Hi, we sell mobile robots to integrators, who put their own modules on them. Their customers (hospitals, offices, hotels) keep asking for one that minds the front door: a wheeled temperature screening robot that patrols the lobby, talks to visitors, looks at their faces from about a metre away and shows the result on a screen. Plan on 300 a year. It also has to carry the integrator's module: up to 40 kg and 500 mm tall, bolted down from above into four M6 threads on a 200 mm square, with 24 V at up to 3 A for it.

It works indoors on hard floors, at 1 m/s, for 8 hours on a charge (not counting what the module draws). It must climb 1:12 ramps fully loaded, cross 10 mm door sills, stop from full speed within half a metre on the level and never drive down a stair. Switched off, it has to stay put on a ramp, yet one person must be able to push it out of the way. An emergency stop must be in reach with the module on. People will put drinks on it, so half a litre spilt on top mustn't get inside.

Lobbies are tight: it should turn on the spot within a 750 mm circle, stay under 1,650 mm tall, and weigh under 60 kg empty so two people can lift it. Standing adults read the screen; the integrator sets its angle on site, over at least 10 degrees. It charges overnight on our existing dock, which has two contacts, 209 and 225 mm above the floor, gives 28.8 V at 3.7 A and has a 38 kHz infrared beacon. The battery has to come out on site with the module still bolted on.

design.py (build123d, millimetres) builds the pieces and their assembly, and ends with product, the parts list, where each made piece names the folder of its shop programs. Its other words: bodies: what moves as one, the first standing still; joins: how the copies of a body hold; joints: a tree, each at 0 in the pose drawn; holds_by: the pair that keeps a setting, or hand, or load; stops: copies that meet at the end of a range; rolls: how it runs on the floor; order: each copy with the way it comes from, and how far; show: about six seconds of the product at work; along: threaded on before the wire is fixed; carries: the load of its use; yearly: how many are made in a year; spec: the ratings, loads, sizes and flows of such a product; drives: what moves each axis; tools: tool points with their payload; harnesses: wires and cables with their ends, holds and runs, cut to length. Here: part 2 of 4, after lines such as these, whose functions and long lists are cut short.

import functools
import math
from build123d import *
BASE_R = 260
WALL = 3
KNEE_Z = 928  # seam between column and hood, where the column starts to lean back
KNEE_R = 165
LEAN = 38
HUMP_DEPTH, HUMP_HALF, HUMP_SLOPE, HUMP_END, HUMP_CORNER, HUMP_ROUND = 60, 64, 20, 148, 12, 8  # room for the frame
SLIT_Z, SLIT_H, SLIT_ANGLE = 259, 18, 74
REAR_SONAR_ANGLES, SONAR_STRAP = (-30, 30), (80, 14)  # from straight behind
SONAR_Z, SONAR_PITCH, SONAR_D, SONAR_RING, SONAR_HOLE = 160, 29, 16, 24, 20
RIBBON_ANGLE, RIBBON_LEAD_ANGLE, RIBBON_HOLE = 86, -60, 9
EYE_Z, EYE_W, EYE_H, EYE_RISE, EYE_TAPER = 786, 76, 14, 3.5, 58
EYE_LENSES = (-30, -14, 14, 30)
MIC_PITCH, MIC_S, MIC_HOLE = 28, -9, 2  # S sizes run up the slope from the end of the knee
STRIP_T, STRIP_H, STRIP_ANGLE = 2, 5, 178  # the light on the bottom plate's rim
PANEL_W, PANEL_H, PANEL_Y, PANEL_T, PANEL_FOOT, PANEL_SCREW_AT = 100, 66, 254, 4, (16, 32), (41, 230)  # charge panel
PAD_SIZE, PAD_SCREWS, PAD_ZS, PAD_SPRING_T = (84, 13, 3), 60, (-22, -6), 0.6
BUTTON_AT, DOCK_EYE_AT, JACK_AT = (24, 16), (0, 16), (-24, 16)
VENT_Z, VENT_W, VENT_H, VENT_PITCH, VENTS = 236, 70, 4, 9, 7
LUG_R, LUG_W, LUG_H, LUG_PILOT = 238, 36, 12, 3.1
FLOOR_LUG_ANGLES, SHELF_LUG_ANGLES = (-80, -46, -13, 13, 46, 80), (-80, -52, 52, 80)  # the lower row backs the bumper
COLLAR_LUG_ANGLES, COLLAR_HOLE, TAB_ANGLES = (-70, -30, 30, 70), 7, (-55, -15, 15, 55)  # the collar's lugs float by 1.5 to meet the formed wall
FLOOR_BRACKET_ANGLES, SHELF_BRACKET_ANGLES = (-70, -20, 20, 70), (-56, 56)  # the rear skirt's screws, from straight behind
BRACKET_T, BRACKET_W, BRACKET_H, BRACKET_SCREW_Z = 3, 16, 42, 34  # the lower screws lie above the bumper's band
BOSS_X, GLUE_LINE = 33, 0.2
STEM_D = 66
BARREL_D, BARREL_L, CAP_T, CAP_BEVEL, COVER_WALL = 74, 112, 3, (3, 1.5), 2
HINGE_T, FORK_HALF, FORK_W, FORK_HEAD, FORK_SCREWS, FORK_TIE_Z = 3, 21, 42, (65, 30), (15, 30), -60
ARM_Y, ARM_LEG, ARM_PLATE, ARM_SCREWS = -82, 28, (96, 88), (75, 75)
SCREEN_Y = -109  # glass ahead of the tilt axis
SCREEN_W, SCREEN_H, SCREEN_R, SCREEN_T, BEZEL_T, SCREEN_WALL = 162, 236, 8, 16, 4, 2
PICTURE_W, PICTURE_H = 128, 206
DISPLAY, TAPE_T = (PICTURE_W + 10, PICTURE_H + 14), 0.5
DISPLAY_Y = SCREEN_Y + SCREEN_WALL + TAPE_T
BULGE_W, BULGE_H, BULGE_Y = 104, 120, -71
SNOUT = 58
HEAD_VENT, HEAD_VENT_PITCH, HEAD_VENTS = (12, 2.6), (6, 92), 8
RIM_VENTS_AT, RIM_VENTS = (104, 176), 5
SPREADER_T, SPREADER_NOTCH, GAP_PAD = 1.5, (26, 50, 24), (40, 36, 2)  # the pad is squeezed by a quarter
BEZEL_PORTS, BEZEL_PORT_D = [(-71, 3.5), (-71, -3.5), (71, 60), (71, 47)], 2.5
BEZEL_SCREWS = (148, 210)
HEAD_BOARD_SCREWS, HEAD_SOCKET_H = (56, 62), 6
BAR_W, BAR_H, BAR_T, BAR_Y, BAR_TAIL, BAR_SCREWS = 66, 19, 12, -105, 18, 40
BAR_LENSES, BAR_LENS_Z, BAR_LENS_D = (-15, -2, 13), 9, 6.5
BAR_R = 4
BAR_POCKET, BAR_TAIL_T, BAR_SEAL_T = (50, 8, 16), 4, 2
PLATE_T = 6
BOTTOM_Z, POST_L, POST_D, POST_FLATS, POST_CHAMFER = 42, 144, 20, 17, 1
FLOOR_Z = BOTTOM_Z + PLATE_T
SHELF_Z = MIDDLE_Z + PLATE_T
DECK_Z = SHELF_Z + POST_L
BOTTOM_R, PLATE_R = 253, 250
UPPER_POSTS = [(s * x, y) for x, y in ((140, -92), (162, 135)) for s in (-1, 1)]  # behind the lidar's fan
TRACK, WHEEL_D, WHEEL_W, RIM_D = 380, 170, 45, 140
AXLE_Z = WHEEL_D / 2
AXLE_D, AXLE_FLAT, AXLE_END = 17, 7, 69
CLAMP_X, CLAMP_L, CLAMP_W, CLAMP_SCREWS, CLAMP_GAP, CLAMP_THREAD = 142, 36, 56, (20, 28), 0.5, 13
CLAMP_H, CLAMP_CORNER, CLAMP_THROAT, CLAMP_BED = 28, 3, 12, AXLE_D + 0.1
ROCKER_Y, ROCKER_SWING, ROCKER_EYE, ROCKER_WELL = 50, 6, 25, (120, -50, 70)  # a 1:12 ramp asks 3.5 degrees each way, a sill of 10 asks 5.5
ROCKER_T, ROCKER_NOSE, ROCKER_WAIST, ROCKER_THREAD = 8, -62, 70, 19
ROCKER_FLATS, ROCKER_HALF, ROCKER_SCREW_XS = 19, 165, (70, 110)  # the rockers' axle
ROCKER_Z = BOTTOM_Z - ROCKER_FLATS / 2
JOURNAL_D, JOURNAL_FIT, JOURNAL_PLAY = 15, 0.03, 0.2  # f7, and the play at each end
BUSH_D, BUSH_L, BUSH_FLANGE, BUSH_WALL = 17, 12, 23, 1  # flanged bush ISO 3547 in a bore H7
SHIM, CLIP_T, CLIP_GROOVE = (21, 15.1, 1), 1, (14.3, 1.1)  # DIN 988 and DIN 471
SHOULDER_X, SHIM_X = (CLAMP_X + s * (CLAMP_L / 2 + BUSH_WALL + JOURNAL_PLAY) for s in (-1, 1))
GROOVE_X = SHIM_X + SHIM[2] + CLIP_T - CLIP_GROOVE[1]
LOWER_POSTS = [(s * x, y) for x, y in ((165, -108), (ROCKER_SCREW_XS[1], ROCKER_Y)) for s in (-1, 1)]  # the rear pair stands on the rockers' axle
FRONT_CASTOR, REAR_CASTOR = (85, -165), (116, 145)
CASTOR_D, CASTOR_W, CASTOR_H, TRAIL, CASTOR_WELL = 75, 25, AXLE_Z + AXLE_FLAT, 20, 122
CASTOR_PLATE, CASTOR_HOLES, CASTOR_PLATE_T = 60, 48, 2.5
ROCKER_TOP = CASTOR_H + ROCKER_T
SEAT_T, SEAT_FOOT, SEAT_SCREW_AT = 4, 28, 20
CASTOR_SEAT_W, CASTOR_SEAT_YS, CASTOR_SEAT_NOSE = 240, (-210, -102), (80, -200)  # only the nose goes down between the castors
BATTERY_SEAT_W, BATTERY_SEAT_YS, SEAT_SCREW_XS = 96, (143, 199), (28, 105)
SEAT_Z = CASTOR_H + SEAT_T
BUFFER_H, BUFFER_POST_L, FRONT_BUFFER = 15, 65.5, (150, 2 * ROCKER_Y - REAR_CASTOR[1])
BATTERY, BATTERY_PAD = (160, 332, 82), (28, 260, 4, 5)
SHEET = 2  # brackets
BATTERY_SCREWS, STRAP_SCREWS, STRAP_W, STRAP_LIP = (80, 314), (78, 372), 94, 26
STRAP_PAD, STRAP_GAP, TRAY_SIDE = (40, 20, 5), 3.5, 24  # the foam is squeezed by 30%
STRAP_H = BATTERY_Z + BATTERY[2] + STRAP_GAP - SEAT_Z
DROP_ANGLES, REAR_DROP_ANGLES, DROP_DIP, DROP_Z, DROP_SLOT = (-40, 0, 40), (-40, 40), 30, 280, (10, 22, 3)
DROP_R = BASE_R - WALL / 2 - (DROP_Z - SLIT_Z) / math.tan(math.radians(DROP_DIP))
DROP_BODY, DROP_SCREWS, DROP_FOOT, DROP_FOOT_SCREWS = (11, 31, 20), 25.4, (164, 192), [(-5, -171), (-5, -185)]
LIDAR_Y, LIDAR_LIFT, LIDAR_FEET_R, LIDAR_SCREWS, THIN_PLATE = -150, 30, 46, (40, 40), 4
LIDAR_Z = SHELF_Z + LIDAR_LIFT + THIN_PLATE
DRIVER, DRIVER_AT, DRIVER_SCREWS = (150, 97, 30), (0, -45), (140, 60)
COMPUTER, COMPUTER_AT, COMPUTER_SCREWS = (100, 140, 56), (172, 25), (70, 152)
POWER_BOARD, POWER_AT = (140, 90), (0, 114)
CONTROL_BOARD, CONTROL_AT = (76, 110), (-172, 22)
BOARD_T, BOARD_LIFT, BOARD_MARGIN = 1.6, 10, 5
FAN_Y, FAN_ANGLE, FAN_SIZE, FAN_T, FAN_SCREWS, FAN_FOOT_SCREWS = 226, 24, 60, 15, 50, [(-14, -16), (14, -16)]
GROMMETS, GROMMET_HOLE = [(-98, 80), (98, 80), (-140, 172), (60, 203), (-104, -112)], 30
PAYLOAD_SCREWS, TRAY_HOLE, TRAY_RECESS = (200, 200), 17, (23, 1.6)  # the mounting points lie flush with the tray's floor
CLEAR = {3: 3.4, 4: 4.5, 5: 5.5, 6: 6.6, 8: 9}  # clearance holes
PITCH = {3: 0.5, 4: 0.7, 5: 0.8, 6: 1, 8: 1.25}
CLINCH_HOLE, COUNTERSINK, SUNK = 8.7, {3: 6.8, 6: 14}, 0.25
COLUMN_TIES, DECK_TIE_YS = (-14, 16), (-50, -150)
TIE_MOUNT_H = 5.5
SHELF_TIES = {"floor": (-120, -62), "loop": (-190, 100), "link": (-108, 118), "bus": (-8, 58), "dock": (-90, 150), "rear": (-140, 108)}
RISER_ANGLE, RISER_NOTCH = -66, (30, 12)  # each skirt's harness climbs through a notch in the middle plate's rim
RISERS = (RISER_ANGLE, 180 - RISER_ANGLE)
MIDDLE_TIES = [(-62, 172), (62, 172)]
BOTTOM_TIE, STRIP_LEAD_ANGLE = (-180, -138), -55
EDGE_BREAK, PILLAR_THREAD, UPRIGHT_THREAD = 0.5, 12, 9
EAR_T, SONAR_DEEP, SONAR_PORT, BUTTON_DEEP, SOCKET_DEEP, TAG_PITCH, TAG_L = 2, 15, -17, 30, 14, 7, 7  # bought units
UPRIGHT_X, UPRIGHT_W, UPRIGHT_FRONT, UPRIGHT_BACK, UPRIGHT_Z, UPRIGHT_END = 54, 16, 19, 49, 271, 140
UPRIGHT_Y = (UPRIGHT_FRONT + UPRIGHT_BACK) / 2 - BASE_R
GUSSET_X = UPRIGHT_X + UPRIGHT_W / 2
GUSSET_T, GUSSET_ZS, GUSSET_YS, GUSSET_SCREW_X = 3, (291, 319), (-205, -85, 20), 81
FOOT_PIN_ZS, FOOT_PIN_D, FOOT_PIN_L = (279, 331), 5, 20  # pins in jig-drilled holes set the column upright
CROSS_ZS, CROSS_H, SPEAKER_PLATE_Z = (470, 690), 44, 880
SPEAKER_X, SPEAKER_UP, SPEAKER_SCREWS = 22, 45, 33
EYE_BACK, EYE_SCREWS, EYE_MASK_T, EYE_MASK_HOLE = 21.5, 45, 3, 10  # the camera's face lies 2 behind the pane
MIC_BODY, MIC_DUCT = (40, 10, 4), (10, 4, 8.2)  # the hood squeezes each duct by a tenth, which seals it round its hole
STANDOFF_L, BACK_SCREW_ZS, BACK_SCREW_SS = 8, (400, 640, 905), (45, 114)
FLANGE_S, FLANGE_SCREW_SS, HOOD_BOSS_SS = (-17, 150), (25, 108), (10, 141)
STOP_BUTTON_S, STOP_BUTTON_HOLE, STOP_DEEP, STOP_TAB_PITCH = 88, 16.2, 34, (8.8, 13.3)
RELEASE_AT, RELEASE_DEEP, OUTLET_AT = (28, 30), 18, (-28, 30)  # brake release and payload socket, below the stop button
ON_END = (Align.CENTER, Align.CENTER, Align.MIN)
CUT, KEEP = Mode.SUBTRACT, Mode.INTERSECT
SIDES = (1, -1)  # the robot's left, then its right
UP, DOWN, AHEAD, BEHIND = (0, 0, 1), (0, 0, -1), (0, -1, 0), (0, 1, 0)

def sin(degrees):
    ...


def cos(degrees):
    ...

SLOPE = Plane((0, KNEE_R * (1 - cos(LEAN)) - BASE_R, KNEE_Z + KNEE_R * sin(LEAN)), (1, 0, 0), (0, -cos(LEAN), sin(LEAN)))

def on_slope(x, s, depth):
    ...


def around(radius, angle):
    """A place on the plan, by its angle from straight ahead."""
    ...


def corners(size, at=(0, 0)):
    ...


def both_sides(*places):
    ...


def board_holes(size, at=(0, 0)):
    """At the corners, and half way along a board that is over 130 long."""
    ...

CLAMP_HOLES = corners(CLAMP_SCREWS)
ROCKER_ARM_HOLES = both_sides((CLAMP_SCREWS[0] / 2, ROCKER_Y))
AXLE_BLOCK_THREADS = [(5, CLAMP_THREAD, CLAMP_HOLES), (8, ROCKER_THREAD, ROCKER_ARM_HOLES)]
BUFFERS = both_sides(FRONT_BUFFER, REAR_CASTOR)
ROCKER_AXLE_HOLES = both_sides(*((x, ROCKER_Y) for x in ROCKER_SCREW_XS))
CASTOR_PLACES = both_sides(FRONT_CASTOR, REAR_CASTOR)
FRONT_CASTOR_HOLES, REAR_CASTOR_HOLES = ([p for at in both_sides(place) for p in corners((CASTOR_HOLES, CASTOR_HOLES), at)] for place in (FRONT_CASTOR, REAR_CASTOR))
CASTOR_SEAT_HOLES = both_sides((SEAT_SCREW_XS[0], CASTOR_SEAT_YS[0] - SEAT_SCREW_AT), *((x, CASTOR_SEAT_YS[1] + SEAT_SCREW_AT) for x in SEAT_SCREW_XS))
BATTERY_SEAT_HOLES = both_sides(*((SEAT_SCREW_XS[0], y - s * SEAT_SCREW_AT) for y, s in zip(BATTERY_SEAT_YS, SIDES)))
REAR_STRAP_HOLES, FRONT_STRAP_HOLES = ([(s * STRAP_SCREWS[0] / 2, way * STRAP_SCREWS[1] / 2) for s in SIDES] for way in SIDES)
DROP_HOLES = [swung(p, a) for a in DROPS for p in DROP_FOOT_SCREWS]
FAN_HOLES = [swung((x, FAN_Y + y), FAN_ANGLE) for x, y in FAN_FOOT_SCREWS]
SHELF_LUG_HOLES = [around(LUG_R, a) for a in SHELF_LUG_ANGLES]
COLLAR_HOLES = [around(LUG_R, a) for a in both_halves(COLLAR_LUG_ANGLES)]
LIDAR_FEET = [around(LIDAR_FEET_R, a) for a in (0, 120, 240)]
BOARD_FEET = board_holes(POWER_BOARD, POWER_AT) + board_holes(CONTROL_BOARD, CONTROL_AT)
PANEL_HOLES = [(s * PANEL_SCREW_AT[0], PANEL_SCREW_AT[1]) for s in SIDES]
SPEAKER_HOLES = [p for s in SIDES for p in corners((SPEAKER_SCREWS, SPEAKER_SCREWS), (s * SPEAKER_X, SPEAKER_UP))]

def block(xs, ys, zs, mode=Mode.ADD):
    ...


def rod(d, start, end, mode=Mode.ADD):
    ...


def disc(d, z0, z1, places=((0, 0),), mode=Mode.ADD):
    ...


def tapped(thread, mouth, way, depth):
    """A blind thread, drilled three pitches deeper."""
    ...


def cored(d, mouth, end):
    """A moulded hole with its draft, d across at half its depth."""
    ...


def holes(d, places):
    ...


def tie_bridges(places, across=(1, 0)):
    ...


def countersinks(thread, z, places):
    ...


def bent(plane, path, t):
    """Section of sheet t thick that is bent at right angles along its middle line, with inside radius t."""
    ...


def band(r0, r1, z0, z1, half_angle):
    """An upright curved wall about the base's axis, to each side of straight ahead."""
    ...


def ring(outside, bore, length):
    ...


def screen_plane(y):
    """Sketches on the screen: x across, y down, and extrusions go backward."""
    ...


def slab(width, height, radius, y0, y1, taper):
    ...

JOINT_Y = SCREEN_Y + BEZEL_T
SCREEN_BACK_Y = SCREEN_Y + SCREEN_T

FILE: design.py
def make_screen_bezel():
    inside = SCREEN_Y + SCREEN_WALL
    with BuildPart() as bezel:
        add(slab(SCREEN_W, SCREEN_H, SCREEN_R, JOINT_Y, SCREEN_Y, 2))
        fillet(bezel.edges().group_by(Axis.Y)[0], 1.5)
        add(slab(SCREEN_W - 2 * SCREEN_WALL, SCREEN_H - 2 * SCREEN_WALL, SCREEN_R - SCREEN_WALL, JOINT_Y, inside, 2), mode=CUT)
        add(slab(PICTURE_W + 0.6, PICTURE_H + 0.6, 0.6, inside, SCREEN_Y, 1), mode=CUT)
        with BuildSketch(screen_plane(inside)):
            with Locations(*corners(BEZEL_SCREWS)):
                Circle(2.6)
        extrude(amount=SCREEN_T - 2 * SCREEN_WALL, taper=1)
        for x, z in corners(BEZEL_SCREWS):
            cored(1.7, (x, SCREEN_BACK_Y - SCREEN_WALL, z), (x, inside, z))
        for x, z in BEZEL_PORTS:
            rod(BEZEL_PORT_D, (x, SCREEN_Y, z), (x, inside, z), CUT)
    return bezel.part


def make_display_tape():
    """Foam tape that beds the display on the bezel, and the heat spreader on the display."""
    with BuildPart() as tape:
        with BuildSketch():
            RectangleRounded(*DISPLAY, 1)
            RectangleRounded(PICTURE_W + 1, PICTURE_H + 1, 1, mode=CUT)
        extrude(amount=TAPE_T)
    return tape.part


def make_heat_spreader():
    """Spreads the computer's 8 W over the whole screen, which then runs about 25 K over the room."""
    width, below, above = SPREADER_NOTCH
    with BuildPart() as spreader:
        with BuildSketch():
            RectangleRounded(*DISPLAY, 3)
            for s, depth in zip(SIDES, (above, below)):
                with Locations((0, s * DISPLAY[1] / 2)):
                    RectangleRounded(width, 2 * depth, 4, mode=CUT)
        extrude(amount=SPREADER_T)
    return spreader.part


@functools.cache
def screen_back_body(sunk):
    """Rim, bulge over the computer and snout over the arm: the outside, or the room in it."""
    with BuildPart() as body:
        add(slab(SCREEN_W - 2 * sunk, SCREEN_H - 2 * sunk, SCREEN_R - sunk, JOINT_Y, SCREEN_BACK_Y - sunk, 1.5))
        fillet(body.edges().group_by(Axis.Y)[-1], 3 - sunk)
        add(slab(BULGE_W + 14 - 1.4 * sunk, BULGE_H + 14 - 1.4 * sunk, 20 - sunk, SCREEN_BACK_Y - sunk, BULGE_Y - sunk, 18))
        fillet(body.edges().group_by(Axis.Y)[-1], 4 - sunk)
        add(slab(SNOUT + 2 - 2 * sunk, SNOUT + 2 - 2 * sunk, 8 - sunk, BULGE_Y - sunk, sunk - 18, 1.5))
    return body.part


def hinge_room():
    with BuildPart() as room:
        rod(BARREL_D + 2.6, (-SNOUT, 0, 0), (SNOUT, 0, 0))
        block((-SNOUT, SNOUT), (-STEM_D / 2 - 1, 0), (-SNOUT, 0))
    return room.part


def make_screen_back():
    floor = BULGE_Y - SCREEN_WALL
    with BuildPart() as back:
        add(screen_back_body(0))
        add(screen_back_body(SCREEN_WALL), mode=CUT)
        add(hinge_room(), mode=CUT)
        with BuildSketch(screen_plane(floor)):
            with Locations(*corners(ARM_SCREWS)):
                Circle(3.2)
        extrude(amount=ARM_Y - floor, taper=1)
        for x, z in corners(ARM_SCREWS):
            rod(2.3, (x, ARM_Y, z), (x, floor, z), CUT)
        for d, places in ((2.6, corners(BEZEL_SCREWS)), (CLEAR[3], BAR_HOLES)):
            for x, z in places:
                rod(d, (x, SCREEN_BACK_Y - SCREEN_WALL, z), (x, SCREEN_BACK_Y, z), CUT)
        with BuildSketch(screen_plane(BULGE_Y)):  # air passes up over the computer
            with GridLocations(*HEAD_VENT_PITCH, HEAD_VENTS, 2):
                SlotOverall(*HEAD_VENT, rotation=90)
        extrude(amount=-SCREEN_WALL, taper=3, mode=CUT)
        with BuildSketch(screen_plane(SCREEN_BACK_Y)):  # and over the heat spreader, to leave below the camera
            with Locations(*corners(RIM_VENTS_AT)):
                with GridLocations(HEAD_VENT_PITCH[0], 0, RIM_VENTS, 1):
                    SlotOverall(*HEAD_VENT, rotation=90)
        extrude(amount=-SCREEN_WALL, taper=3, mode=CUT)
        with BuildSketch(Plane.XY.offset(SCREEN_H / 2)):  # notch for the camera's cable
            with Locations((0, JOINT_Y)):
                Trapezoid(18, 7, 85, align=(Align.CENTER, Align.MIN))
        extrude(amount=-4, mode=CUT)
    return back.part


BAR_HOLES = [(s * BAR_SCREWS / 2, SCREEN_H / 2 - 11) for s in SIDES]


def make_camera_housing():
    """Its origin lies on the screen's top edge, at the bar's front."""
    with BuildPart() as housing:
        with BuildSketch(Plane.XZ):
            with Locations((0, (BAR_H - BAR_TAIL) / 2)):
                RectangleRounded(BAR_W, BAR_H + BAR_TAIL, BAR_R)
        extrude(amount=-BAR_T - BAR_TAIL_T)
        block((-BAR_W, BAR_W), (0, BAR_T), (-BAR_TAIL, 0), CUT)  # leaves a tail behind the screen
        with BuildSketch():
            with Locations((0, BAR_T / 2)):
                SlotOverall(*BAR_POCKET[:2])
        extrude(amount=BAR_POCKET[2], mode=CUT)
        for x in BAR_LENSES:
            rod(BAR_LENS_D, (x, 0, BAR_LENS_Z), (x, BAR_T / 2, BAR_LENS_Z), CUT)
        for x, z in BAR_HOLES:
            rod(3, (x, BAR_T, z - SCREEN_H / 2), (x, BAR_T + BAR_TAIL_T, z - SCREEN_H / 2), CUT)
    return housing.part


def make_camera_seal():
    """Foam that keeps the screen's warm air out of the thermal camera's pocket."""
    with BuildPart() as seal:
        with BuildSketch():
            SlotOverall(*BAR_POCKET[:2])
            with Locations((0, -BAR_POCKET[1] / 2)):
                RectangleRounded(6, BAR_POCKET[1] + 1, 1, mode=CUT)
        extrude(amount=BAR_SEAL_T)
    return seal.part


# ---- Chassis and column frame ----
def make_bottom_plate():
    inner, front, back = ROCKER_WELL
    with BuildPart() as plate:
        with BuildSketch():
            Circle(BOTTOM_R)
            with GridLocations(TRACK, 0, 2, 1):
                RectangleRounded(WHEEL_W + 11, WHEEL_D + 4, 8, mode=CUT)
            with Locations(*both_sides(((inner + TRACK / 2) / 2, (front + back) / 2))):  # with its arm off, a block swings down, and the motor drops out with axle and lead
                RectangleRounded(TRACK / 2 - inner, back - front, 4, mode=CUT)
            holes(CASTOR_WELL, CASTOR_PLACES)
            holes(CLEAR[6], LOWER_POSTS)
            holes(CLEAR[4], [around(LUG_R, a) for a in FLOOR_LUG_ANGLES])
            holes(6, CASTOR_SEAT_HOLES + BATTERY_SEAT_HOLES + ROCKER_AXLE_HOLES[:2])
            holes(4, [around(-LUG_R, a) for a in FLOOR_BRACKET_ANGLES])
            tie_bridges([BOTTOM_TIE], (0, 1))
        extrude(amount=PLATE_T)
    return plate.part


def make_middle_plate():
    with BuildPart() as plate:
        with BuildSketch():
            Circle(PLATE_R)
            for angle in RISERS:
                with Locations(around(PLATE_R, angle)):
                    RectangleRounded(RISER_NOTCH[0], 2 * RISER_NOTCH[1], 6, rotation=angle, mode=CUT)
            holes(GROMMET_HOLE, GROMMETS)
            holes(CLEAR[6], LOWER_POSTS + UPPER_POSTS)
            holes(CLEAR[4], SHELF_LUG_HOLES)
            holes(10, REAR_STRAP_HOLES)  # a driver reaches the battery strap's screws through these
            holes(4, corners(DRIVER_SCREWS, DRIVER_AT) + corners(COMPUTER_SCREWS, COMPUTER_AT) + FAN_HOLES + PANEL_HOLES)
            holes(4, [(x, LIDAR_Y + y) for x, y in LIDAR_FEET] + [around(-LUG_R, a) for a in SHELF_BRACKET_ANGLES])
            holes(3, BOARD_FEET)
            tie_bridges(MIDDLE_TIES + [SHELF_TIES[name] for name in ("link", "bus", "loop")], (0, 1))
            tie_bridges([SHELF_TIES[name] for name in ("floor", "dock", "rear")])
        extrude(amount=PLATE_T)
        countersinks(6, PLATE_T, BUFFERS)
    return plate.part


GUSSET_HOLES = [(s * GUSSET_SCREW_X, y) for s in SIDES for y in GUSSET_YS]


def make_deck_plate():
    with BuildPart() as plate:
        with BuildSketch():
            Circle(PLATE_R)
            with Locations((0, -BASE_R)):
                RectangleRounded(2 * GUSSET_X + 3, 2 * UPRIGHT_BACK + 2, 2, mode=CUT)  # uprights
                RectangleRounded(70, 2 * HUMP_DEPTH + 10, 8, mode=CUT)  # cables
            holes(12, SHELF_LUG_HOLES)  # a driver reaches the front skirt's screws through these
            holes(COLLAR_HOLE, COLLAR_HOLES)
            holes(3, DROP_HOLES)
            holes(CLINCH_HOLE, corners(PAYLOAD_SCREWS))
        extrude(amount=PLATE_T)
        countersinks(6, PLATE_T, UPPER_POSTS + GUSSET_HOLES)
    return plate.part


def pillar(length, edge):
    """Bar with turned ends, tapped M6 at both."""
    with BuildPart() as bar:
        disc(POST_D, 0, length)
        chamfer(bar.edges().filter_by(GeomType.CIRCLE), edge)
        tapped(6, (0, 0, 0), UP, PILLAR_THREAD)
        tapped(6, (0, 0, length), DOWN, PILLAR_THREAD)
    return bar.part


def make_frame_post():
    """A spanner holds its hexagon while the screw at each end is set to 8 N m."""
    with BuildPart() as post:
        add(pillar(POST_L, POST_CHAMFER))
        add(hexagon(POST_FLATS, 0, POST_L), mode=KEEP)
    return post.part


def make_buffer_post():
    return pillar(BUFFER_POST_L, EDGE_BREAK)


def make_rocker_axle():
    """Hexagon bar along z, with a journal and a circlip's groove at each end."""
    with BuildPart() as axle:
        disc(JOURNAL_D - JOURNAL_FIT, -ROCKER_HALF, ROCKER_HALF)
        chamfer(axle.edges().filter_by(GeomType.CIRCLE), EDGE_BREAK)
        add(hexagon(ROCKER_FLATS, -SHOULDER_X, SHOULDER_X))
        with Locations((0, 0, GROOVE_X), (0, 0, -GROOVE_X - CLIP_GROOVE[1])):
            add(ring(BUSH_D, *CLIP_GROOVE), mode=CUT)
        for along, _ in ROCKER_AXLE_HOLES:
            rod(CLEAR[6], (0, -ROCKER_FLATS, along), (0, ROCKER_FLATS, along), CUT)
    return axle.part


def axle_block_side():
    """From the side: the bed for the motor's axle in front, and behind it the pad for the arm over the eye."""
    front, back, nose = ROCKER_Y - ROCKER_EYE / 2, ROCKER_Y + ROCKER_EYE / 2, -CLAMP_W / 2
    top, chin = CASTOR_H - CLAMP_GAP, CASTOR_H - CLAMP_H
    with BuildSketch() as side:
        Polygon((nose, top), (nose, chin), (front, chin), (front, ROCKER_Z), (back, ROCKER_Z), (back, CASTOR_H), (front, CASTOR_H), (-nose, top), align=None)
        fillet(side.vertices().sort_by_distance((front, chin))[0], CLAMP_THROAT)
        fillet([side.vertices().sort_by_distance(p)[0] for p in ((nose, top), (nose, chin), (back, CASTOR_H))], CLAMP_CORNER)
        with Locations((ROCKER_Y, ROCKER_Z)):
            Circle(ROCKER_EYE / 2)
        SlotCenterPoint((0, ROCKER_TOP), (0, AXLE_Z + (CLAMP_BED - AXLE_D) / 2), CLAMP_BED, mode=CUT)
    return side.sketch


def make_axle_block():
    with BuildPart() as clamp:
        extrude(Plane.YZ * axle_block_side(), CLAMP_L / 2, both=True)
        with Locations(*[Plane((s * CLAMP_L / 2, ROCKER_Y, ROCKER_Z), z_dir=(s, 0, 0)) for s in SIDES]):
            CounterSinkHole(BUSH_D / 2, BUSH_D / 2 + BUSH_WALL, counter_sink_angle=90)
        for size, depth, places in AXLE_BLOCK_THREADS:
            for x, y in places:
                tapped(size, (x, y, CASTOR_H), DOWN, depth)
    return clamp.part


def make_rocker_arm():
    """Bears on the flat of the motor's axle, and carries the rear castor. The right one is the left one turned over.
    Its four M5 clamp screws are set crosswise to 4 N m, then its two M8 on the block's pad to 22 N m."""
    x, y, half, pad = REAR_CASTOR[0] - CLAMP_X, REAR_CASTOR[1], CLAMP_L / 2, CASTOR_PLATE / 2
    with BuildPart() as arm:
        with BuildSketch() as plan:
            Polygon((-half, ROCKER_NOSE), (half, ROCKER_NOSE), (half, y - pad), (x + pad, y + pad), (x - pad, y + pad), (x - pad, y - pad), (-half, ROCKER_WAIST), align=None)
            fillet(plan.vertices(), 5)
            holes(CLEAR[5], CLAMP_HOLES)
            holes(CLEAR[8], ROCKER_ARM_HOLES)
            holes(6, corners((CASTOR_HOLES, CASTOR_HOLES), (x, y)))
        extrude(amount=ROCKER_T)
    return arm.part


def hat(half, height, reach, t, plane=Plane.XZ):
    """Section of a top hat: half its inside width, its inside height, and how far its feet reach."""
    x, foot, top = half + t / 2, t / 2, height + t / 2
    return bent(plane, [(-reach, foot), (-x, foot), (-x, top), (x, top), (x, foot), (reach, foot)], t)


def seat(width, ys, feet, way):
    """A top hat across the bottom plate, with the threads for one end of the battery's tray and its strap."""
    half, height = (ys[1] - ys[0]) / 2, CASTOR_H - FLOOR_Z
    with BuildPart() as body:
        extrude(hat(half, height, half + SEAT_FOOT, SEAT_T, Plane.YZ.shift_origin((0, sum(ys) / 2, 0))), width / 2, both=True)
        disc(CLEAR[6], 0, SEAT_T, feet, CUT)
        disc(4, height, height + SEAT_T, both_sides(*((across / 2, way * along / 2) for across, along in (BATTERY_SCREWS, STRAP_SCREWS))), CUT)
    return body.part


def make_castor_seat():
    nose, shoulder = CASTOR_SEAT_NOSE
    with BuildPart() as body:
        add(seat(CASTOR_SEAT_W, CASTOR_SEAT_YS, CASTOR_SEAT_HOLES, -1))
        with BuildSketch():
            with Locations(*both_sides(((nose + BASE_R) / 2, shoulder - BASE_R / 2))):
                RectangleRounded(BASE_R, BASE_R, 4)
            with Locations(*FRONT_CASTOR_HOLES):
                Circle(CLINCH_HOLE / 2)
        extrude(amount=SEAT_Z, mode=CUT)
    return body.part


def make_battery_seat():
    return seat(BATTERY_SEAT_W, BATTERY_SEAT_YS, BATTERY_SEAT_HOLES, 1)


def make_battery_tray():
    """A channel from one seat to the other. With the rear skirt and strap off, the battery slides out backward."""
    x = BATTERY[0] / 2 + 1 + SHEET / 2
    with BuildPart() as tray:
        extrude(bent(Plane.XZ, [(-x, TRAY_SIDE), (-x, SHEET / 2), (x, SHEET / 2), (x, TRAY_SIDE)], SHEET), BATTERY[1] / 2, both=True)
        disc(CLEAR[5], 0, SHEET, corners(BATTERY_SCREWS), CUT)
        disc(14, 0, SHEET, corners([2 * abs(v) - CASTOR_HOLES for v in FRONT_CASTOR]), CUT)  # clears the castors' nuts, either way round
    return tray.part


def make_battery_pad():
    with BuildPart() as pad:
        with BuildSketch():
            RectangleRounded(*BATTERY_PAD[:2], BATTERY_PAD[3])
        extrude(amount=BATTERY_PAD[2])
    return pad.part


def make_battery_strap():
    """Stands on a seat and hooks over the battery's end."""
    y, top = BATTERY[1] / 2 + 1 + SHEET / 2, STRAP_H + SHEET / 2
    with BuildPart() as strap:
        extrude(bent(Plane.YZ, [(y - STRAP_LIP, top), (y, top), (y, SHEET / 2), (STRAP_SCREWS[1] / 2 + 9, SHEET / 2)], SHEET), STRAP_W / 2, both=True)
        disc(CLEAR[5], 0, SHEET, REAR_STRAP_HOLES, CUT)
    return strap.part


def make_strap_pad():
    with BuildPart() as pad:
        with BuildSketch():
            RectangleRounded(*STRAP_PAD[:2], 2)
        extrude(amount=STRAP_PAD[2])
    return pad.part


def make_skirt_bracket():
    """Its foot's screw is z; the rear skirt is screwed to its leg."""
    y = LUG_R - BASE_R + WALL + BRACKET_T / 2 + 0.15
    with BuildPart() as bracket:
        extrude(bent(Plane.YZ, [(7, BRACKET_T / 2), (y, BRACKET_T / 2), (y, BRACKET_H)], BRACKET_T), BRACKET_W / 2, both=True)
        disc(CLEAR[5], 0, BRACKET_T, mode=CUT)
        rod(4, (0, y - BRACKET_T, BRACKET_SCREW_Z), (0, y + BRACKET_T, BRACKET_SCREW_Z), CUT)
    return bracket.part


def make_sonar_strap():
    with BuildPart() as strap:
        with BuildSketch():
            SlotOverall(*SONAR_STRAP)
            holes(CLEAR[4], [(s * BOSS_X, 0) for s in SIDES])
        extrude(amount=THIN_PLATE)
    return strap.part


# The middle drop sensor's face: x across, z back along the beam
DROP_EYE = Plane((0, -DROP_R, DROP_Z), (1, 0, 0), (0, cos(DROP_DIP), sin(DROP_DIP)))
DROP_SENSOR_HOLES = [(s * DROP_SCREWS / 2, DROP_BODY[2] / 2) for s in SIDES]


def make_drop_bracket():
    """Hangs a drop sensor under the deck plate, above the lidar's plane."""
    x, z, (inner, outer) = (DROP_BODY[0] + SHEET) / 2, DECK_Z - SHEET / 2, DROP_FOOT

    def from_side(places):
        return [(p.Y, p.Z) for p in (DROP_EYE.from_local_coords((0, *place)) for place in places)]

    with BuildPart() as bracket:
        extrude(bent(Plane.XZ, [(x - 18, z), (x, z), (x, SLIT_Z)], SHEET), BASE_R, dir=AHEAD)
        with BuildSketch(Plane.YZ):
            edge = DROP_BODY[1] / 2 + 2
            nose = from_side([(-edge, 4), (edge, 4), (edge, DROP_BODY[2])])
            Polygon((-inner, DECK_Z - 12), (-inner, DECK_Z), (-outer, DECK_Z), (-outer, DECK_Z - 10), *nose, align=None)
            holes(3, from_side(DROP_SENSOR_HOLES))
        extrude(amount=20, both=True, mode=KEEP)
        disc(CLEAR[3], DECK_Z - SHEET, DECK_Z, DROP_FOOT_SCREWS, CUT)
    return bracket.part


def make_lidar_mount():
    with BuildPart() as mount:
        with BuildSketch():
            Circle(LIDAR_FEET_R + 7)
            holes(CLEAR[4], LIDAR_FEET)
            holes(CLEAR[3], corners(LIDAR_SCREWS))
        extrude(amount=THIN_PLATE)
    return mount.part


def make_fan_bracket():
    z = VENT_Z - SHELF_Z
    with BuildPart() as bracket:
        extrude(bent(Plane.YZ, [(-23, SHEET / 2), (-SHEET / 2, SHEET / 2), (-SHEET / 2, z + FAN_SIZE / 2 + 3)], SHEET), FAN_SIZE / 2 + 3, both=True)
        with BuildSketch(Plane.XZ):
            with Locations((0, z)):
                Circle(FAN_SIZE / 2 - 3)
            with Locations(*corners((FAN_SCREWS, FAN_SCREWS), (0, z))):
                Circle(CLEAR[4] / 2)
        extrude(amount=SHEET, mode=CUT)
        disc(CLEAR[4], 0, SHEET, FAN_FOOT_SCREWS, CUT)
    return bracket.part


PAD_HOLES = [(s * PAD_SCREWS / 2, z) for z in PAD_ZS for s in SIDES]


def make_charge_panel():
    foot, half, (width, reach) = -PANEL_H / 2, PANEL_W / 2, PANEL_FOOT
    with BuildPart() as panel:
        with BuildSketch() as face:
            Rectangle(PANEL_W, PANEL_H)
            fillet(face.vertices().group_by(Axis.Y)[-1], 2)
            holes(CLEAR[3], PAD_HOLES)
            holes(19.2, [BUTTON_AT])  # 19 mm panel button
            holes(12.2, [JACK_AT, DOCK_EYE_AT])  # M12 barrel socket 5.5 x 2.5, M12 dock receiver
        extrude(amount=-PANEL_T)
        for s in SIDES:  # a foot with a rib against the dock's push
            block((s * half, s * (half - width)), (foot, foot + PANEL_T), (-reach, 0))
            with BuildSketch(Plane.YZ.offset(s * half)):
                Polygon((foot, 0), (foot, -reach), (foot + PANEL_T, -reach), (-foot - 6, 0), align=None)
            extrude(amount=-s * WALL)
        for x, y in PANEL_HOLES:
            rod(CLEAR[4], (x, foot, y - PANEL_Y), (x, foot + PANEL_T, y - PANEL_Y), CUT)
    return panel.part


def make_charge_pad():
    with BuildPart() as pad:
        with BuildSketch():
            RectangleRounded(*PAD_SIZE[:2], 3)
        extrude(amount=PAD_SIZE[2])
        countersinks(3, PAD_SIZE[2], [(s * PAD_SCREWS / 2, 0) for s in SIDES])
    return pad.part


def upright_threads():
    """Thread, mouth and way in of the blind holes in an upright's front and back."""
    return [*((5, (0, UPRIGHT_FRONT - BASE_R, z), BEHIND) for z in (*CROSS_ZS, SPEAKER_PLATE_Z)),
            *((5, on_slope(0, s, UPRIGHT_FRONT), -SLOPE.z_dir) for s in FLANGE_SCREW_SS),
            *((4, (0, UPRIGHT_BACK - BASE_R, z), AHEAD) for z in (*BACK_SCREW_ZS, EYE_Z)),
            *((4, on_slope(0, s, UPRIGHT_BACK), SLOPE.z_dir) for s in BACK_SCREW_SS)]


def make_upright():
    knee = Axis((0, KNEE_R - BASE_R, KNEE_Z), (-1, 0, 0))
    with BuildPart() as bar:
        with BuildSketch(Plane.XY.offset(KNEE_Z)) as section:
            with Locations((0, UPRIGHT_Y)):
                Rectangle(UPRIGHT_W, UPRIGHT_BACK - UPRIGHT_FRONT)
        revolve(axis=knee, revolution_arc=LEAN)
        extrude(section.sketch, UPRIGHT_Z - KNEE_Z)
        extrude(section.sketch.rotate(knee, LEAN), UPRIGHT_END)
        for thread, mouth, way in upright_threads():
            tapped(thread, mouth, way, UPRIGHT_THREAD)
        for d, levels in ((8, GUSSET_ZS), (FOOT_PIN_D, FOOT_PIN_ZS)):
            for z in levels:
                rod(d, (-UPRIGHT_W, UPRIGHT_Y, z), (UPRIGHT_W, UPRIGHT_Y, z), CUT)
    return bar.part


def make_left_gusset():
    """A rib under the deck plate that takes the column's foot; z = 0 lies on the plate."""
    front, back, foot = UPRIGHT_Y - 12, GUSSET_YS[-1] + 14, UPRIGHT_Z - DECK_Z
    reach = GUSSET_SCREW_X - GUSSET_X + 11
    with BuildPart() as gusset:
        extrude(bent(Plane.XZ.offset(-back), [(GUSSET_T / 2, foot), (GUSSET_T / 2, -GUSSET_T / 2), (reach, -GUSSET_T / 2)], GUSSET_T), back - front, dir=AHEAD)
        with BuildSketch(Plane.YZ):
            Polygon((front + 50, foot), (back, foot), (back, -24), align=None)
            for d, levels in ((CLEAR[8], GUSSET_ZS), (FOOT_PIN_D, FOOT_PIN_ZS)):
                with Locations(*[(UPRIGHT_Y, z - DECK_Z) for z in levels]):
                    Circle(d / 2)
        extrude(amount=GUSSET_T, both=True, mode=CUT)
        disc(CLINCH_HOLE, -GUSSET_T, 0, [(GUSSET_SCREW_X - GUSSET_X, y) for y in GUSSET_YS], CUT)
    return gusset.part


def make_right_gusset():
    with BuildPart() as gusset:
        add(make_left_gusset())
        mirror(about=Plane.YZ, mode=Mode.REPLACE)
    return gusset.part


def cross_holes():
    holes(CLEAR[5], [(s * UPRIGHT_X, 0) for s in SIDES])
    holes(CLEAR[4], [(s * BOSS_X, 0) for s in SIDES])
    tie_bridges([(x, 0) for x in COLUMN_TIES])


def make_cross_plate():
    with BuildPart() as plate:
        with BuildSketch():
            RectangleRounded(2 * GUSSET_X, CROSS_H, 4)
            cross_holes()
        extrude(amount=THIN_PLATE)
    return plate.part


def make_speaker_plate():
    with BuildPart() as plate:
        with BuildSketch():
            with Locations((0, -14)):
                RectangleRounded(2 * GUSSET_X, SPEAKER_UP + 36, 8, align=(Align.CENTER, Align.MIN))
            cross_holes()
            holes(37, [(s * SPEAKER_X, SPEAKER_UP) for s in SIDES])
            holes(3, SPEAKER_HOLES)
        extrude(amount=THIN_PLATE)
    return plate.part


def make_camera_bracket():
    rise = UPRIGHT_BACK - EYE_BACK
    with BuildPart() as bracket:
        extrude(hat(UPRIGHT_X - 16, rise, GUSSET_X, SHEET), 10, both=True)
        disc(CLEAR[5], 0, SHEET, [(s * UPRIGHT_X, 0) for s in SIDES], CUT)
        disc(CLEAR[3], rise, rise + SHEET, [(s * EYE_SCREWS / 2, 0) for s in SIDES], CUT)
    return bracket.part

# ---- Standard parts ----
HEADS = {"ISO4762": {5: (8.5, 5), 8: (13, 8)},
         "ISO7380": {3: (5.7, 1.65), 4: (7.6, 2.2), 5: (9.5, 2.75), 6: (10.5, 3.3), 8: (14, 4.4)},
         "ISO10642": {3: (6.72, 1.86), 6: (13.44, 3.72)},
         "TAPPING": {2.2: (4.2, 1.8), 2.9: (5.5, 2.4), 3.9: (7.4, 3.2)}}
SCREWS = {"Cap screw, thread lock": "ISO4762 M8x25", "Clamp screw, thread lock": "ISO4762 M5x20", "Foot screw, thread lock": "ISO4762 M8x16", "Pivot bolt": "ISO4762 M8x70",
          "Post screw, thread lock": "ISO7380 M6x16", "Castor screw, thread lock": "ISO7380 M6x10", "Seat screw, thread lock": "ISO7380 M6x10", "Buffer screw, thread lock": "ISO10642 M6x16",
          "Deck screw, thread lock": "ISO10642 M6x16", "Payload screw": "ISO10642 M6x16", "Cross screw, thread lock": "ISO7380 M5x12", "Axle screw, thread lock": "ISO7380 M6x35",
          "Battery screw, thread lock": "ISO7380 M4x8", "Shelf screw, thread lock": "ISO7380 M4x8", "Mount screw": "ISO7380 M4x10", "Panel screw": "ISO7380 M4x10", "Skirt screw": "ISO7380 M4x8",
          "Fan screw": "ISO7380 M4x25", "Bracket screw": "ISO7380 M4x10", "Back screw": "ISO7380 M4x8", "Neck screw, thread lock": "ISO7380 M4x10", "Fork screw, thread lock": "ISO7380 M4x10",
          "Board screw": "ISO7380 M3x6", "Sensor screw": "ISO7380 M3x8", "Speaker screw": "ISO7380 M3x6", "Head screw": "ISO7380 M3x6", "Pad screw": "ISO10642 M3x16",
          "Drop sensor screw, thread lock": "ISO7380 M3x14", "Drop bracket screw, thread lock": "ISO7380 M3x6",
          "Lug screw": "TAPPING 3.9x16", "Boss screw": "TAPPING 3.9x13", "Arm screw": "TAPPING 2.9x9.5", "Bezel screw": "TAPPING 2.2x6.5"}
LUG_WASHER = (12, 4.3, 1)  # outside, bore, thickness


@functools.cache
def screw(name):
    standard, size = SCREWS[name].split()
    d, length = map(float, size.lstrip("M").split("x"))
    across, high = HEADS[standard][d]
    head = {"ISO4762": [(d / 2, 0), (across / 2, 0), (across / 2, high)], "ISO10642": [(d / 2, -high), (across / 2, 0)]}.get(
        standard, [(d / 2, 0), (across / 2, 0), (across / 2, 0.2 * high), (0.41 * across, 0.65 * high), (0.27 * across, high)])
    with BuildPart() as part:
        with BuildSketch(Plane.XZ):
            Polygon((0, -length), (d / 2, -length), *head, (0, head[-1][1]), align=None)
        revolve(axis=Axis.Z)
        with BuildSketch(Plane.XY.offset(head[-1][1])):
            RegularPolygon(0.36 * d, 6)
        extrude(amount=-0.55 * high, mode=CUT)
    return part.part


def hexagon(flats, z0, z1):
    with BuildPart() as bar:
        with BuildSketch(Plane.XY.offset(z0)):
            RegularPolygon(flats / 2, 6, major_radius=False)
        extrude(amount=z1 - z0)
    return bar.part


def nut(d, flats, height):
    with BuildPart() as part:
        add(hexagon(flats, 0, height))
        disc(d, 0, height, mode=CUT)
    return part.part


def lock_nut(d, flats, height, overall):
    with BuildPart() as part:
        add(hexagon(flats, 0, height))
        with Locations((0, 0, height)):
            Cone(0.47 * flats, 0.4 * flats, overall - height, align=ON_END)
        disc(d, 0, overall, mode=CUT)
    return part.part


# Thread, length, stud, width across flats, depth of the female thread
STANDOFFS = {"Board standoff": (3, BOARD_LIFT, 6, 5.5, 6), "Head standoff": (3, 8, 6, 5.5, 6), "Mount standoff": (4, LIDAR_LIFT, 8, 7, 8), "Back standoff": (4, STANDOFF_L, 8, 7, 6.5)}


def standoff(name):
    d, length, stud, flats, depth = STANDOFFS[name]
    with BuildPart() as part:
        add(hexagon(flats, 0, length), rotation=(0, 0, 30))
        disc(d - 1.3 * PITCH[d], -stud, 0)
        disc(d, -stud, -1.5 * PITCH[d])
        disc(d, length - depth, length, mode=CUT)
    return part.part


def make_clinch_nut():
    with BuildPart() as part:
        disc(11, 0, 4)
        disc(CLINCH_HOLE, -0.9, 0)
        disc(6, -1, 4, mode=CUT)
    return part.part


def make_foot_pin():
    with BuildPart() as pin:
        disc(FOOT_PIN_D, -FOOT_PIN_L, 0)
        chamfer(pin.edges().filter_by(GeomType.CIRCLE), EDGE_BREAK)
        disc(FOOT_PIN_D - 2, -FOOT_PIN_L, 0, mode=CUT)
        block((0, FOOT_PIN_D), (-0.3, 0.3), (-FOOT_PIN_L, 0), CUT)
    return pin.part


def make_disc_spring():
    with BuildPart() as spring:
        with BuildSketch(Plane.XZ):  # drawn pressed from 1.25 to 1
            Polygon((8, 0), (8, 0.9), (4.1, 1), (4.1, 0.1), align=None)
        revolve(axis=Axis.Z)
    return spring.part


def make_stop_screw():
    with BuildPart() as part:
        disc(3, -7, 0)
        disc(4, 0, 6)
        disc(7, 6, 9)
        add(hexagon(2, 7.5, 9), mode=CUT)
    return part.part


def make_grommet():
    with BuildPart() as grommet:
        disc(GROMMET_HOLE, 0, PLATE_T)
        for z in (-2, PLATE_T):
            disc(GROMMET_HOLE + 6, z, z + 2)
        disc(GROMMET_HOLE - 6, -2, PLATE_T + 2, mode=CUT)
    return grommet.part


def make_tie_mount():
    with BuildPart() as mount:
        with BuildSketch():
            RectangleRounded(19, 19, 2)
        extrude(amount=-1.5)
        block((-3, 3), (-5, 5), (-TIE_MOUNT_H, 0))
        block((-3, 3), (-3, 3), (1.4 - TIE_MOUNT_H, -1.5), CUT)
    return mount.part


def make_rocker_bush():
    with BuildPart() as bush:
        disc(BUSH_D, BUSH_WALL - BUSH_L, 0)
        chamfer(bush.edges().group_by(Axis.Z)[0], 0.3)
        disc(BUSH_FLANGE, 0, BUSH_WALL)
        disc(JOURNAL_D, -BUSH_L, BUSH_WALL, mode=CUT)
        fillet(bush.edges().group_by(Axis.Z)[-1].sort_by(SortBy.RADIUS)[0], 0.9 * BUSH_WALL)
    return bush.part


def make_rocker_circlip():
    lugs = both_sides((3.4, -8.2))
    with BuildPart() as clip:
        with BuildSketch():
            with Locations((0, 0.4)):
                Circle(8.9)
            with Locations(*lugs):
                RectangleRounded(3.4, 4, 1)
            Circle(CLIP_GROOVE[0] / 2, mode=CUT)
            Rectangle(3.4, JOURNAL_D, align=(Align.CENTER, Align.MAX), mode=CUT)
            holes(1.7, lugs)
        extrude(amount=CLIP_T)
    return clip.part


def make_gap_pad():
    with BuildPart() as pad:
        Box(*GAP_PAD, align=ON_END)
    return pad.part


def make_rubber_buffer():
    with BuildPart() as buffer:
        disc(POST_D, -BUFFER_H, 0)
        disc(6, 0, 10)
    return buffer.part


# The hub motor's axis is z, outward; the axle's flat looks along x
HUB_BEARING_ZS = (-25, 9)  # two 6003 bearings, each drawn as two rings


def make_hub_stator():
    with BuildPart() as stator:
        with BuildSketch():
            Circle(62.3)
            Circle(42, mode=CUT)
            with PolarLocations(56, 27):
                Rectangle(18, 5.5, mode=CUT)
        extrude(amount=12, both=True)
        with BuildSketch():
            Circle(43)
            with PolarLocations(27, 6):
                Circle(9, mode=CUT)
        extrude(amount=2, both=True)
        disc(22, HUB_BEARING_ZS[0] + 10, HUB_BEARING_ZS[1])
        disc(AXLE_D, -AXLE_END, HUB_BEARING_ZS[1] + 9.5)
        block((AXLE_FLAT, AXLE_D), (-AXLE_D, AXLE_D), (-AXLE_END, -28), CUT)
        disc(10, -AXLE_END, -10, mode=CUT)
    return stator.part


def make_hub_winding():
    with BuildPart() as winding:
        for z in (-16.5, 12):
            with Locations((0, 0, z)):
                add(ring(118, 96, 4.5))
        with PolarLocations(53.5, 27):
            Box(10, 5.2, 24)
    return winding.part


def make_hub_encoder():
    with BuildPart() as encoder:
        disc(64, -8, -2)
        disc(22, -8, -2, mode=CUT)
    return encoder.part


def make_hub_brake():
    with BuildPart() as brake:
        disc(80, 2, 17)
        disc(46, 2, 17, mode=CUT)
    return brake.part


def make_hub_brake_disc():
    with BuildPart() as lining:
        disc(76, 17.2, WHEEL_W / 2 - 3)
        disc(44, 0, WHEEL_W, mode=CUT)
    return lining.part


def make_hub_rotor():
    half = WHEEL_W / 2
    with BuildPart() as rotor:
        disc(RIM_D, -half, half)
        disc(RIM_D - 8, -half, half - 3, mode=CUT)
        with Locations((0, 0, HUB_BEARING_ZS[1])):
            add(ring(44, 35, 11))
        with PolarLocations(64.6, 30):  # magnets
            Box(3.6, 11, 24)
    return rotor.part


def make_hub_cover():
    half = WHEEL_W / 2
    with BuildPart() as cover:
        disc(RIM_D - 8, -half, 3 - half)
        disc(44, HUB_BEARING_ZS[0] - 1, HUB_BEARING_ZS[0] + 10)
        disc(35, HUB_BEARING_ZS[0], 0, mode=CUT)
        disc(30, -WHEEL_W, 0, mode=CUT)
        disc(7, -half - 1.5, -half, [around(59, 60 * k) for k in range(6)])
    return cover.part


def make_tyre():
    with BuildPart() as tyre:
        disc(WHEEL_D, -WHEEL_W / 2, WHEEL_W / 2)
        fillet(tyre.edges().filter_by(GeomType.CIRCLE), 8)
        disc(RIM_D, -WHEEL_W, WHEEL_W, mode=CUT)
        with Locations((0, 0, -8), (0, 0, 6)):
            add(ring(WHEEL_D + 2, WHEEL_D - 4, 2), mode=CUT)
    return tyre.part


# A castor hangs under z = 0 and trails toward +y
CASTOR_AXLE = (0, TRAIL, CASTOR_D / 2 - CASTOR_H)


def along_axle(d, half, mode=Mode.ADD):
    rod(d, Vector(CASTOR_AXLE) - (half, 0, 0), Vector(CASTOR_AXLE) + (half, 0, 0), mode)


def make_castor_plate():
    with BuildPart() as plate:
        with BuildSketch():
            RectangleRounded(CASTOR_PLATE, CASTOR_PLATE, 6)
            holes(CLEAR[6], corners((CASTOR_HOLES, CASTOR_HOLES)))
        extrude(amount=-CASTOR_PLATE_T)
        disc(38, -7, 0)
        disc(10, -14, 0)
        disc(14, -15.5, -13.7)  # king pin, riveted under the fork
    return plate.part


def make_castor_fork():
    x = CASTOR_W / 2 + 2.25
    with BuildPart() as fork:
        extrude(bent(Plane.XZ, [(-x, -CASTOR_H), (-x, -12.25), (x, -12.25), (x, -CASTOR_H)], 2.5), CASTOR_D, both=True)
        with BuildSketch(Plane.YZ) as side:
            Polygon((-20, -10), (-20, -19), (TRAIL - 4, CASTOR_AXLE[2] - 9), (TRAIL + 10, CASTOR_AXLE[2] - 9), (20, -19), (20, -10), align=None)
            fillet(side.vertices().group_by(Axis.Y)[0], 7)
        extrude(amount=CASTOR_D, both=True, mode=KEEP)
        disc(40, -11, -7.1)
        disc(10.2, -20, 0, mode=CUT)
        along_axle(11, x + 3)
        along_axle(12, x - 1.25, CUT)
        along_axle(8, x)
    return fork.part


def make_castor_wheel():
    with BuildPart() as wheel:
        along_axle(CASTOR_D, CASTOR_W / 2)
        fillet(wheel.edges().filter_by(GeomType.CIRCLE), 5)
        along_axle(22, CASTOR_W / 2 + 0.8)
        along_axle(8.1, CASTOR_W, CUT)
    return wheel.part


BATTERY_PORT, BATTERY_BUS_PORT = (60, BATTERY[1] / 2, 40), (60, BATTERY[1] / 2, 62)


def xt60_pins(mouth):
    for s in SIDES:
        rod(4.5, Vector(mouth) + (s * 3.6, -8, 0), Vector(mouth) + (s * 3.6, -0.5, 0))


def make_battery():
    with BuildPart() as pack:
        Box(*BATTERY, align=ON_END)
        fillet(pack.edges().filter_by(Axis.Z), 6)
        with Locations(BATTERY_PORT):
            Box(16, 16, 8.6, mode=CUT)  # XT60 socket
        with Locations(BATTERY_BUS_PORT):
            Box(8.2, 10, 4.8, mode=CUT)  # JST PH socket
        xt60_pins(BATTERY_PORT)
    return pack.part


DRIVER_PORTS = {"right phases": (-52, 12, 6), "right encoder": (-31, 12.2, 5.4), "supply": (-10, 16, 8.6), "bus": (11, 12.7, 6), "left encoder": (31, 12.2, 5.4), "left phases": (52, 12, 6)}
COMPUTER_PORTS = {"lidar": (-55, 13, 6), "depth": (-35, 13, 6), "network": (-14, 12, 7), "bus": (40, 10.2, 6), "supply": (58, 8.4, 9)}
DRIVER_PORT_Z, COMPUTER_PORT_Z = 20, 40


def make_motor_driver():
    length, width, height = DRIVER
    with BuildPart() as driver:
        Box(length, width, EAR_T, align=ON_END)
        Box(length - 22, width, height, align=ON_END)
        disc(CLEAR[4], 0, EAR_T, corners(DRIVER_SCREWS), CUT)
        with Locations((0, -10, height)):
            with GridLocations(10, 0, 11, 1):
                Box(4, 60, 6, mode=CUT)
        for x, w, h in DRIVER_PORTS.values():
            with Locations((x, width / 2, DRIVER_PORT_Z)):
                Box(w, 16, h, mode=CUT)
        xt60_pins((DRIVER_PORTS["supply"][0], width / 2, DRIVER_PORT_Z))
    return driver.part


AERIALS = [(38, s * 52) for s in SIDES]


def make_navigation_computer():
    width, length, height = COMPUTER
    with BuildPart() as computer:
        Box(width, length + 24, EAR_T, align=ON_END)
        Box(*COMPUTER, align=ON_END)
        disc(CLEAR[4], 0, EAR_T, corners(COMPUTER_SCREWS), CUT)
        with Locations((-10, 0, height)):
            with GridLocations(8, 0, 9, 1):
                Box(5, length, 14, mode=CUT)
        for y, w, h in COMPUTER_PORTS.values():
            with Locations((-width / 2, y, COMPUTER_PORT_Z)):
                Box(27, w, h, mode=CUT)
    return computer.part


def make_aerial():
    with BuildPart() as aerial:
        Cone(5, 3.5, 62, align=ON_END)
        fillet(aerial.edges().group_by(Axis.Z)[-1], 2)
    return aerial.part


LIDAR_BASE, LIDAR_PORT_Z = (56, 56, 17), 8


def make_lidar_base():
    with BuildPart() as base:
        Box(*LIDAR_BASE, align=ON_END)
        fillet(base.edges().filter_by(Axis.Z), 6)
        disc(3, 0, 6, corners(LIDAR_SCREWS), CUT)
        with Locations((0, LIDAR_BASE[1] / 2, LIDAR_PORT_Z)):
            Box(9, 14, 3.4, mode=CUT)  # USB-C socket
    return base.part


def make_lidar_head():
    with BuildPart() as head:
        disc(52, LIDAR_BASE[2], 2 * (SLIT_Z - LIDAR_Z) - LIDAR_BASE[2])
        chamfer(head.edges().group_by(Axis.Z)[-1], 2)
    return head.part


def make_drop_sensor():
    thick, _, deep = DROP_BODY
    with BuildPart() as sensor:
        Box(*DROP_BODY, align=ON_END)
        disc(4, 0, 1, [(0, s * 2.5) for s in SIDES], CUT)
        for place in DROP_SENSOR_HOLES:
            rod(3.2, (-thick, *place), (thick, *place), CUT)
        block((-2.4, 2.4), (-4.1, 4.1), (deep - 5, deep), CUT)  # JST PH socket
    return sensor.part


def make_ultrasonic_sensor():
    with BuildPart() as sensor:
        disc(SONAR_D, -9, 1.2, [(0, s * SONAR_PITCH / 2) for s in SIDES])
        chamfer(sensor.edges().group_by(Axis.Z)[-1], 1.2)
        block((-12, 12), (-26, 26), (-SONAR_DEEP, -8))
        block((-5.1, 5.1), (SONAR_PORT - 2.4, SONAR_PORT + 2.4), (-SONAR_DEEP, 5 - SONAR_DEEP), CUT)  # JST PH socket
    return sensor.part


def make_sensor_sleeve():
    with BuildPart() as sleeve:
        Cone(SONAR_RING / 2, SONAR_RING / 2 - 1, 1, align=ON_END)
        disc(SONAR_HOLE + 0.5, -8, 0)
        with Locations((0, 0, -8)):  # the barb snaps in behind the skirt
            Cone(SONAR_HOLE / 2, SONAR_HOLE / 2 + 0.8, 8 - WALL - 0.3, align=ON_END)
        disc(SONAR_D, -8, 1, mode=CUT)
    return sleeve.part


def make_ribbon_switch():
    return band(BASE_R, BASE_R + 3, -6, 6, RIBBON_ANGLE)


def make_led_strip():
    """Its lamps look out of its lower edge, onto the floor under the skirts."""
    return band(BOTTOM_R, BOTTOM_R + STRIP_T, 0, STRIP_H, STRIP_ANGLE)


EYE_BODY, EYE_PORT = (78, 18, 20), (-14, -9, 5)


def make_depth_camera():
    with BuildPart() as camera:
        Box(*EYE_BODY, align=ON_END)
        fillet(camera.edges().filter_by(Axis.Z), 6)
        disc(6, EYE_BODY[2] - 0.5, EYE_BODY[2], [(x, 0) for x in EYE_LENSES], CUT)
        disc(3, 0, 7, [(s * EYE_SCREWS / 2, 0) for s in SIDES], CUT)
        with Locations(EYE_PORT):
            Box(9, 14, 3.4, mode=CUT)  # USB-C socket
    return camera.part


SPEAKER_TABS = (0, 14, -21)


def make_loudspeaker():
    with BuildPart() as speaker:
        with BuildSketch():
            RectangleRounded(40, 40, 3.5)
            holes(3.2, corners((SPEAKER_SCREWS, SPEAKER_SCREWS)))
        extrude(amount=SHEET)
        with Locations((0, 0, -8)):
            Cone(12, 18, 8, align=ON_END)
        disc(30, -18, -8)
        _, tip, z = SPEAKER_TABS
        block((-7, 7), (0, tip - TAG_L), (z - 1, -18))
        with Locations(*[(s * TAG_PITCH / 2, tip - TAG_L / 2, z) for s in SIDES]):
            Box(2.8, TAG_L, 0.5)
        with Locations((0, 0, -3)):
            Cone(6, 17, 5, align=ON_END, mode=CUT)
    return speaker.part


def make_microphone():
    ports = [(s * MIC_PITCH / 2, 0) for s in SIDES]
    with BuildPart() as microphone:
        Box(*MIC_BODY, align=ON_END)
        disc(MIC_HOLE, MIC_BODY[2] - 1, MIC_BODY[2], ports, CUT)
    return microphone.part


def make_fan_frame():
    with BuildPart() as frame:
        with BuildSketch():
            RectangleRounded(FAN_SIZE, FAN_SIZE, 4)
            Circle(FAN_SIZE / 2 - 1.5, mode=CUT)
            holes(4.3, corners((FAN_SCREWS, FAN_SCREWS)))
        extrude(amount=FAN_T)
        disc(29, 0, 2.4)
        with PolarLocations(21, 3):
            Box(16, 3.8, 2.4, align=ON_END)
    return frame.part


def make_fan_rotor():
    with BuildPart() as rotor:
        disc(28, 2.4, FAN_T - 0.5)
        with Locations((0, 0, 8.7)):
            with PolarLocations(19.5, 7):
                Box(15, 13, 1, rotation=(40, 0, 0))
    return rotor.part


def make_stop_button_body():
    with BuildPart() as body:
        disc(20, 0, 5)
        disc(16, -9.5, 0)
    return body.part


def make_stop_button_head():
    with BuildPart() as head:
        disc(30, 13, 27)
        fillet(head.edges().group_by(Axis.Z)[-1], 7)
        disc(13, 5, 13)
    return head.part


def make_stop_button_nut():
    with BuildPart() as part:
        disc(20, -6, -2)
        disc(16, -6, -2, mode=CUT)
        disc(2, -6, -2, [around(10, 30 * k) for k in range(12)], CUT)
    return part.part


def make_stop_button_contacts():
    with BuildPart() as contacts:
        block((-10, 10), (-10, 10), (-15.5, -9.5))
        block((-8.8, 8.8), (-8.9, 8.9), (-28, -15.5))
        with Locations((0, 0, -STOP_DEEP)):
            with GridLocations(*STOP_TAB_PITCH, 2, 2):
                Box(2.8, 0.5, 6, align=ON_END)
    return contacts.part


def panel_part(flange, barrel, deep, mouth, mouth_depth, pins=()):
    """A round part for a panel hole: flange on z = 0, barrel and two tags behind."""
    with BuildPart() as part:
        disc(flange, 0, 2)
        disc(barrel, -deep, 0)
        disc(mouth, 2 - mouth_depth, 2, mode=CUT)
        for d, place in pins:
            disc(d, -mouth_depth, 1.8, [place])
        for s in SIDES:
            block((s * TAG_PITCH / 2 - 0.25, s * TAG_PITCH / 2 + 0.25), (-1.4, 1.4), (-deep - TAG_L, -deep))
    return part.part


def make_power_button():
    return panel_part(22, 19, BUTTON_DEEP, 15, 2, [(14.5, (0, 0))])


def make_release_button():
    return panel_part(18, 16, RELEASE_DEEP, 12, 2, [(11.5, (0, 0))])


def make_charge_socket():
    return panel_part(13.8, 12, SOCKET_DEEP, 6.3, 10, [(2.45, (0, 0))])


def make_dock_receiver():
    with BuildPart() as receiver:
        disc(14, 0, 2)
        chamfer(receiver.edges().group_by(Axis.Z)[-1], 1)
        disc(12, -SOCKET_DEEP, 0)
    return receiver.part


def make_payload_socket():
    with BuildPart() as socket:
        add(panel_part(19, 16, SOCKET_DEEP, 13, 9, [(11, (0, 0))]))
        disc(2.5, -8, 2, [(s * TAG_PITCH / 2, 0) for s in SIDES], CUT)
    return socket.part


DISPLAY_T, DISPLAY_PORT_Z = 4, -92
SPREADER_Y = DISPLAY_Y + DISPLAY_T + TAPE_T


def make_touch_display():
    with BuildPart() as display:
        add(slab(*DISPLAY, 1, DISPLAY_Y, DISPLAY_Y + DISPLAY_T, 0))
        add(slab(PICTURE_W - 1.6, PICTURE_H - 1.6, 0.5, DISPLAY_Y, SCREEN_Y + 0.2, 0))
        block((-10, 10), (DISPLAY_Y, DISPLAY_Y + DISPLAY_T + 2), (DISPLAY_PORT_Z - 5, DISPLAY_PORT_Z))
    return display.part


HEAD_BOARD_Y = ARM_Y - HINGE_T - STANDOFFS["Head standoff"][1]
HEAD_BOARD = (HEAD_BOARD_SCREWS[0] + 10, HEAD_BOARD_SCREWS[1] + 10)


def make_display_computer():
    """z points at the display, y up."""
    half = HEAD_BOARD[1] / 2
    with BuildPart() as board:
        with BuildSketch():
            RectangleRounded(*HEAD_BOARD, 3)
            holes(3.2, corners(HEAD_BOARD_SCREWS))
        extrude(amount=BOARD_T)
        block((-20, 20), (-18, 18), (BOARD_T, 6))  # processor under its shield
        block((-10, 10), (-half, 5 - half), (BOARD_T, 3.6))  # display socket
        block((-5, 5), (half - 5, half), (BOARD_T, 4.6))  # camera socket
        block((-9, 9), (-3.4, 3.4), (-HEAD_SOCKET_H, 0))  # head socket
        block((-8.1, 8.1), (-2.7, 2.7), (-HEAD_SOCKET_H, -1.2), CUT)
    return board.part


def make_thermal_camera():
    length, width, height = BAR_POCKET
    with BuildPart() as module:
        with BuildSketch(Plane.XY.offset(BAR_SEAL_T)):
            with Locations((0, BAR_T / 2)):
                SlotOverall(length - 0.3, width - 0.3)
        extrude(amount=height - BAR_SEAL_T)
        for x in BAR_LENSES:
            rod(5, (x, 0, BAR_LENS_Z), (x, 3, BAR_LENS_Z), CUT)
    return module.part


def bare_board(size):
    with BuildPart() as board:
        with BuildSketch():
            Rectangle(*size)
            holes(3.2, board_holes(size))
        extrude(amount=BOARD_T)
    return board.part


def make_power_board():
    return bare_board(POWER_BOARD)


def make_control_board():
    return bare_board(CONTROL_BOARD)


# ---- Places ----
def facing(at, way):
    return Plane(at, z_dir=way).location


def level(places, z, way=UP):
    return [facing((x, y, z), way) for x, y in places]


def turned(angle, z=0):
    return Location((0, 0, z), (0, 0, angle))
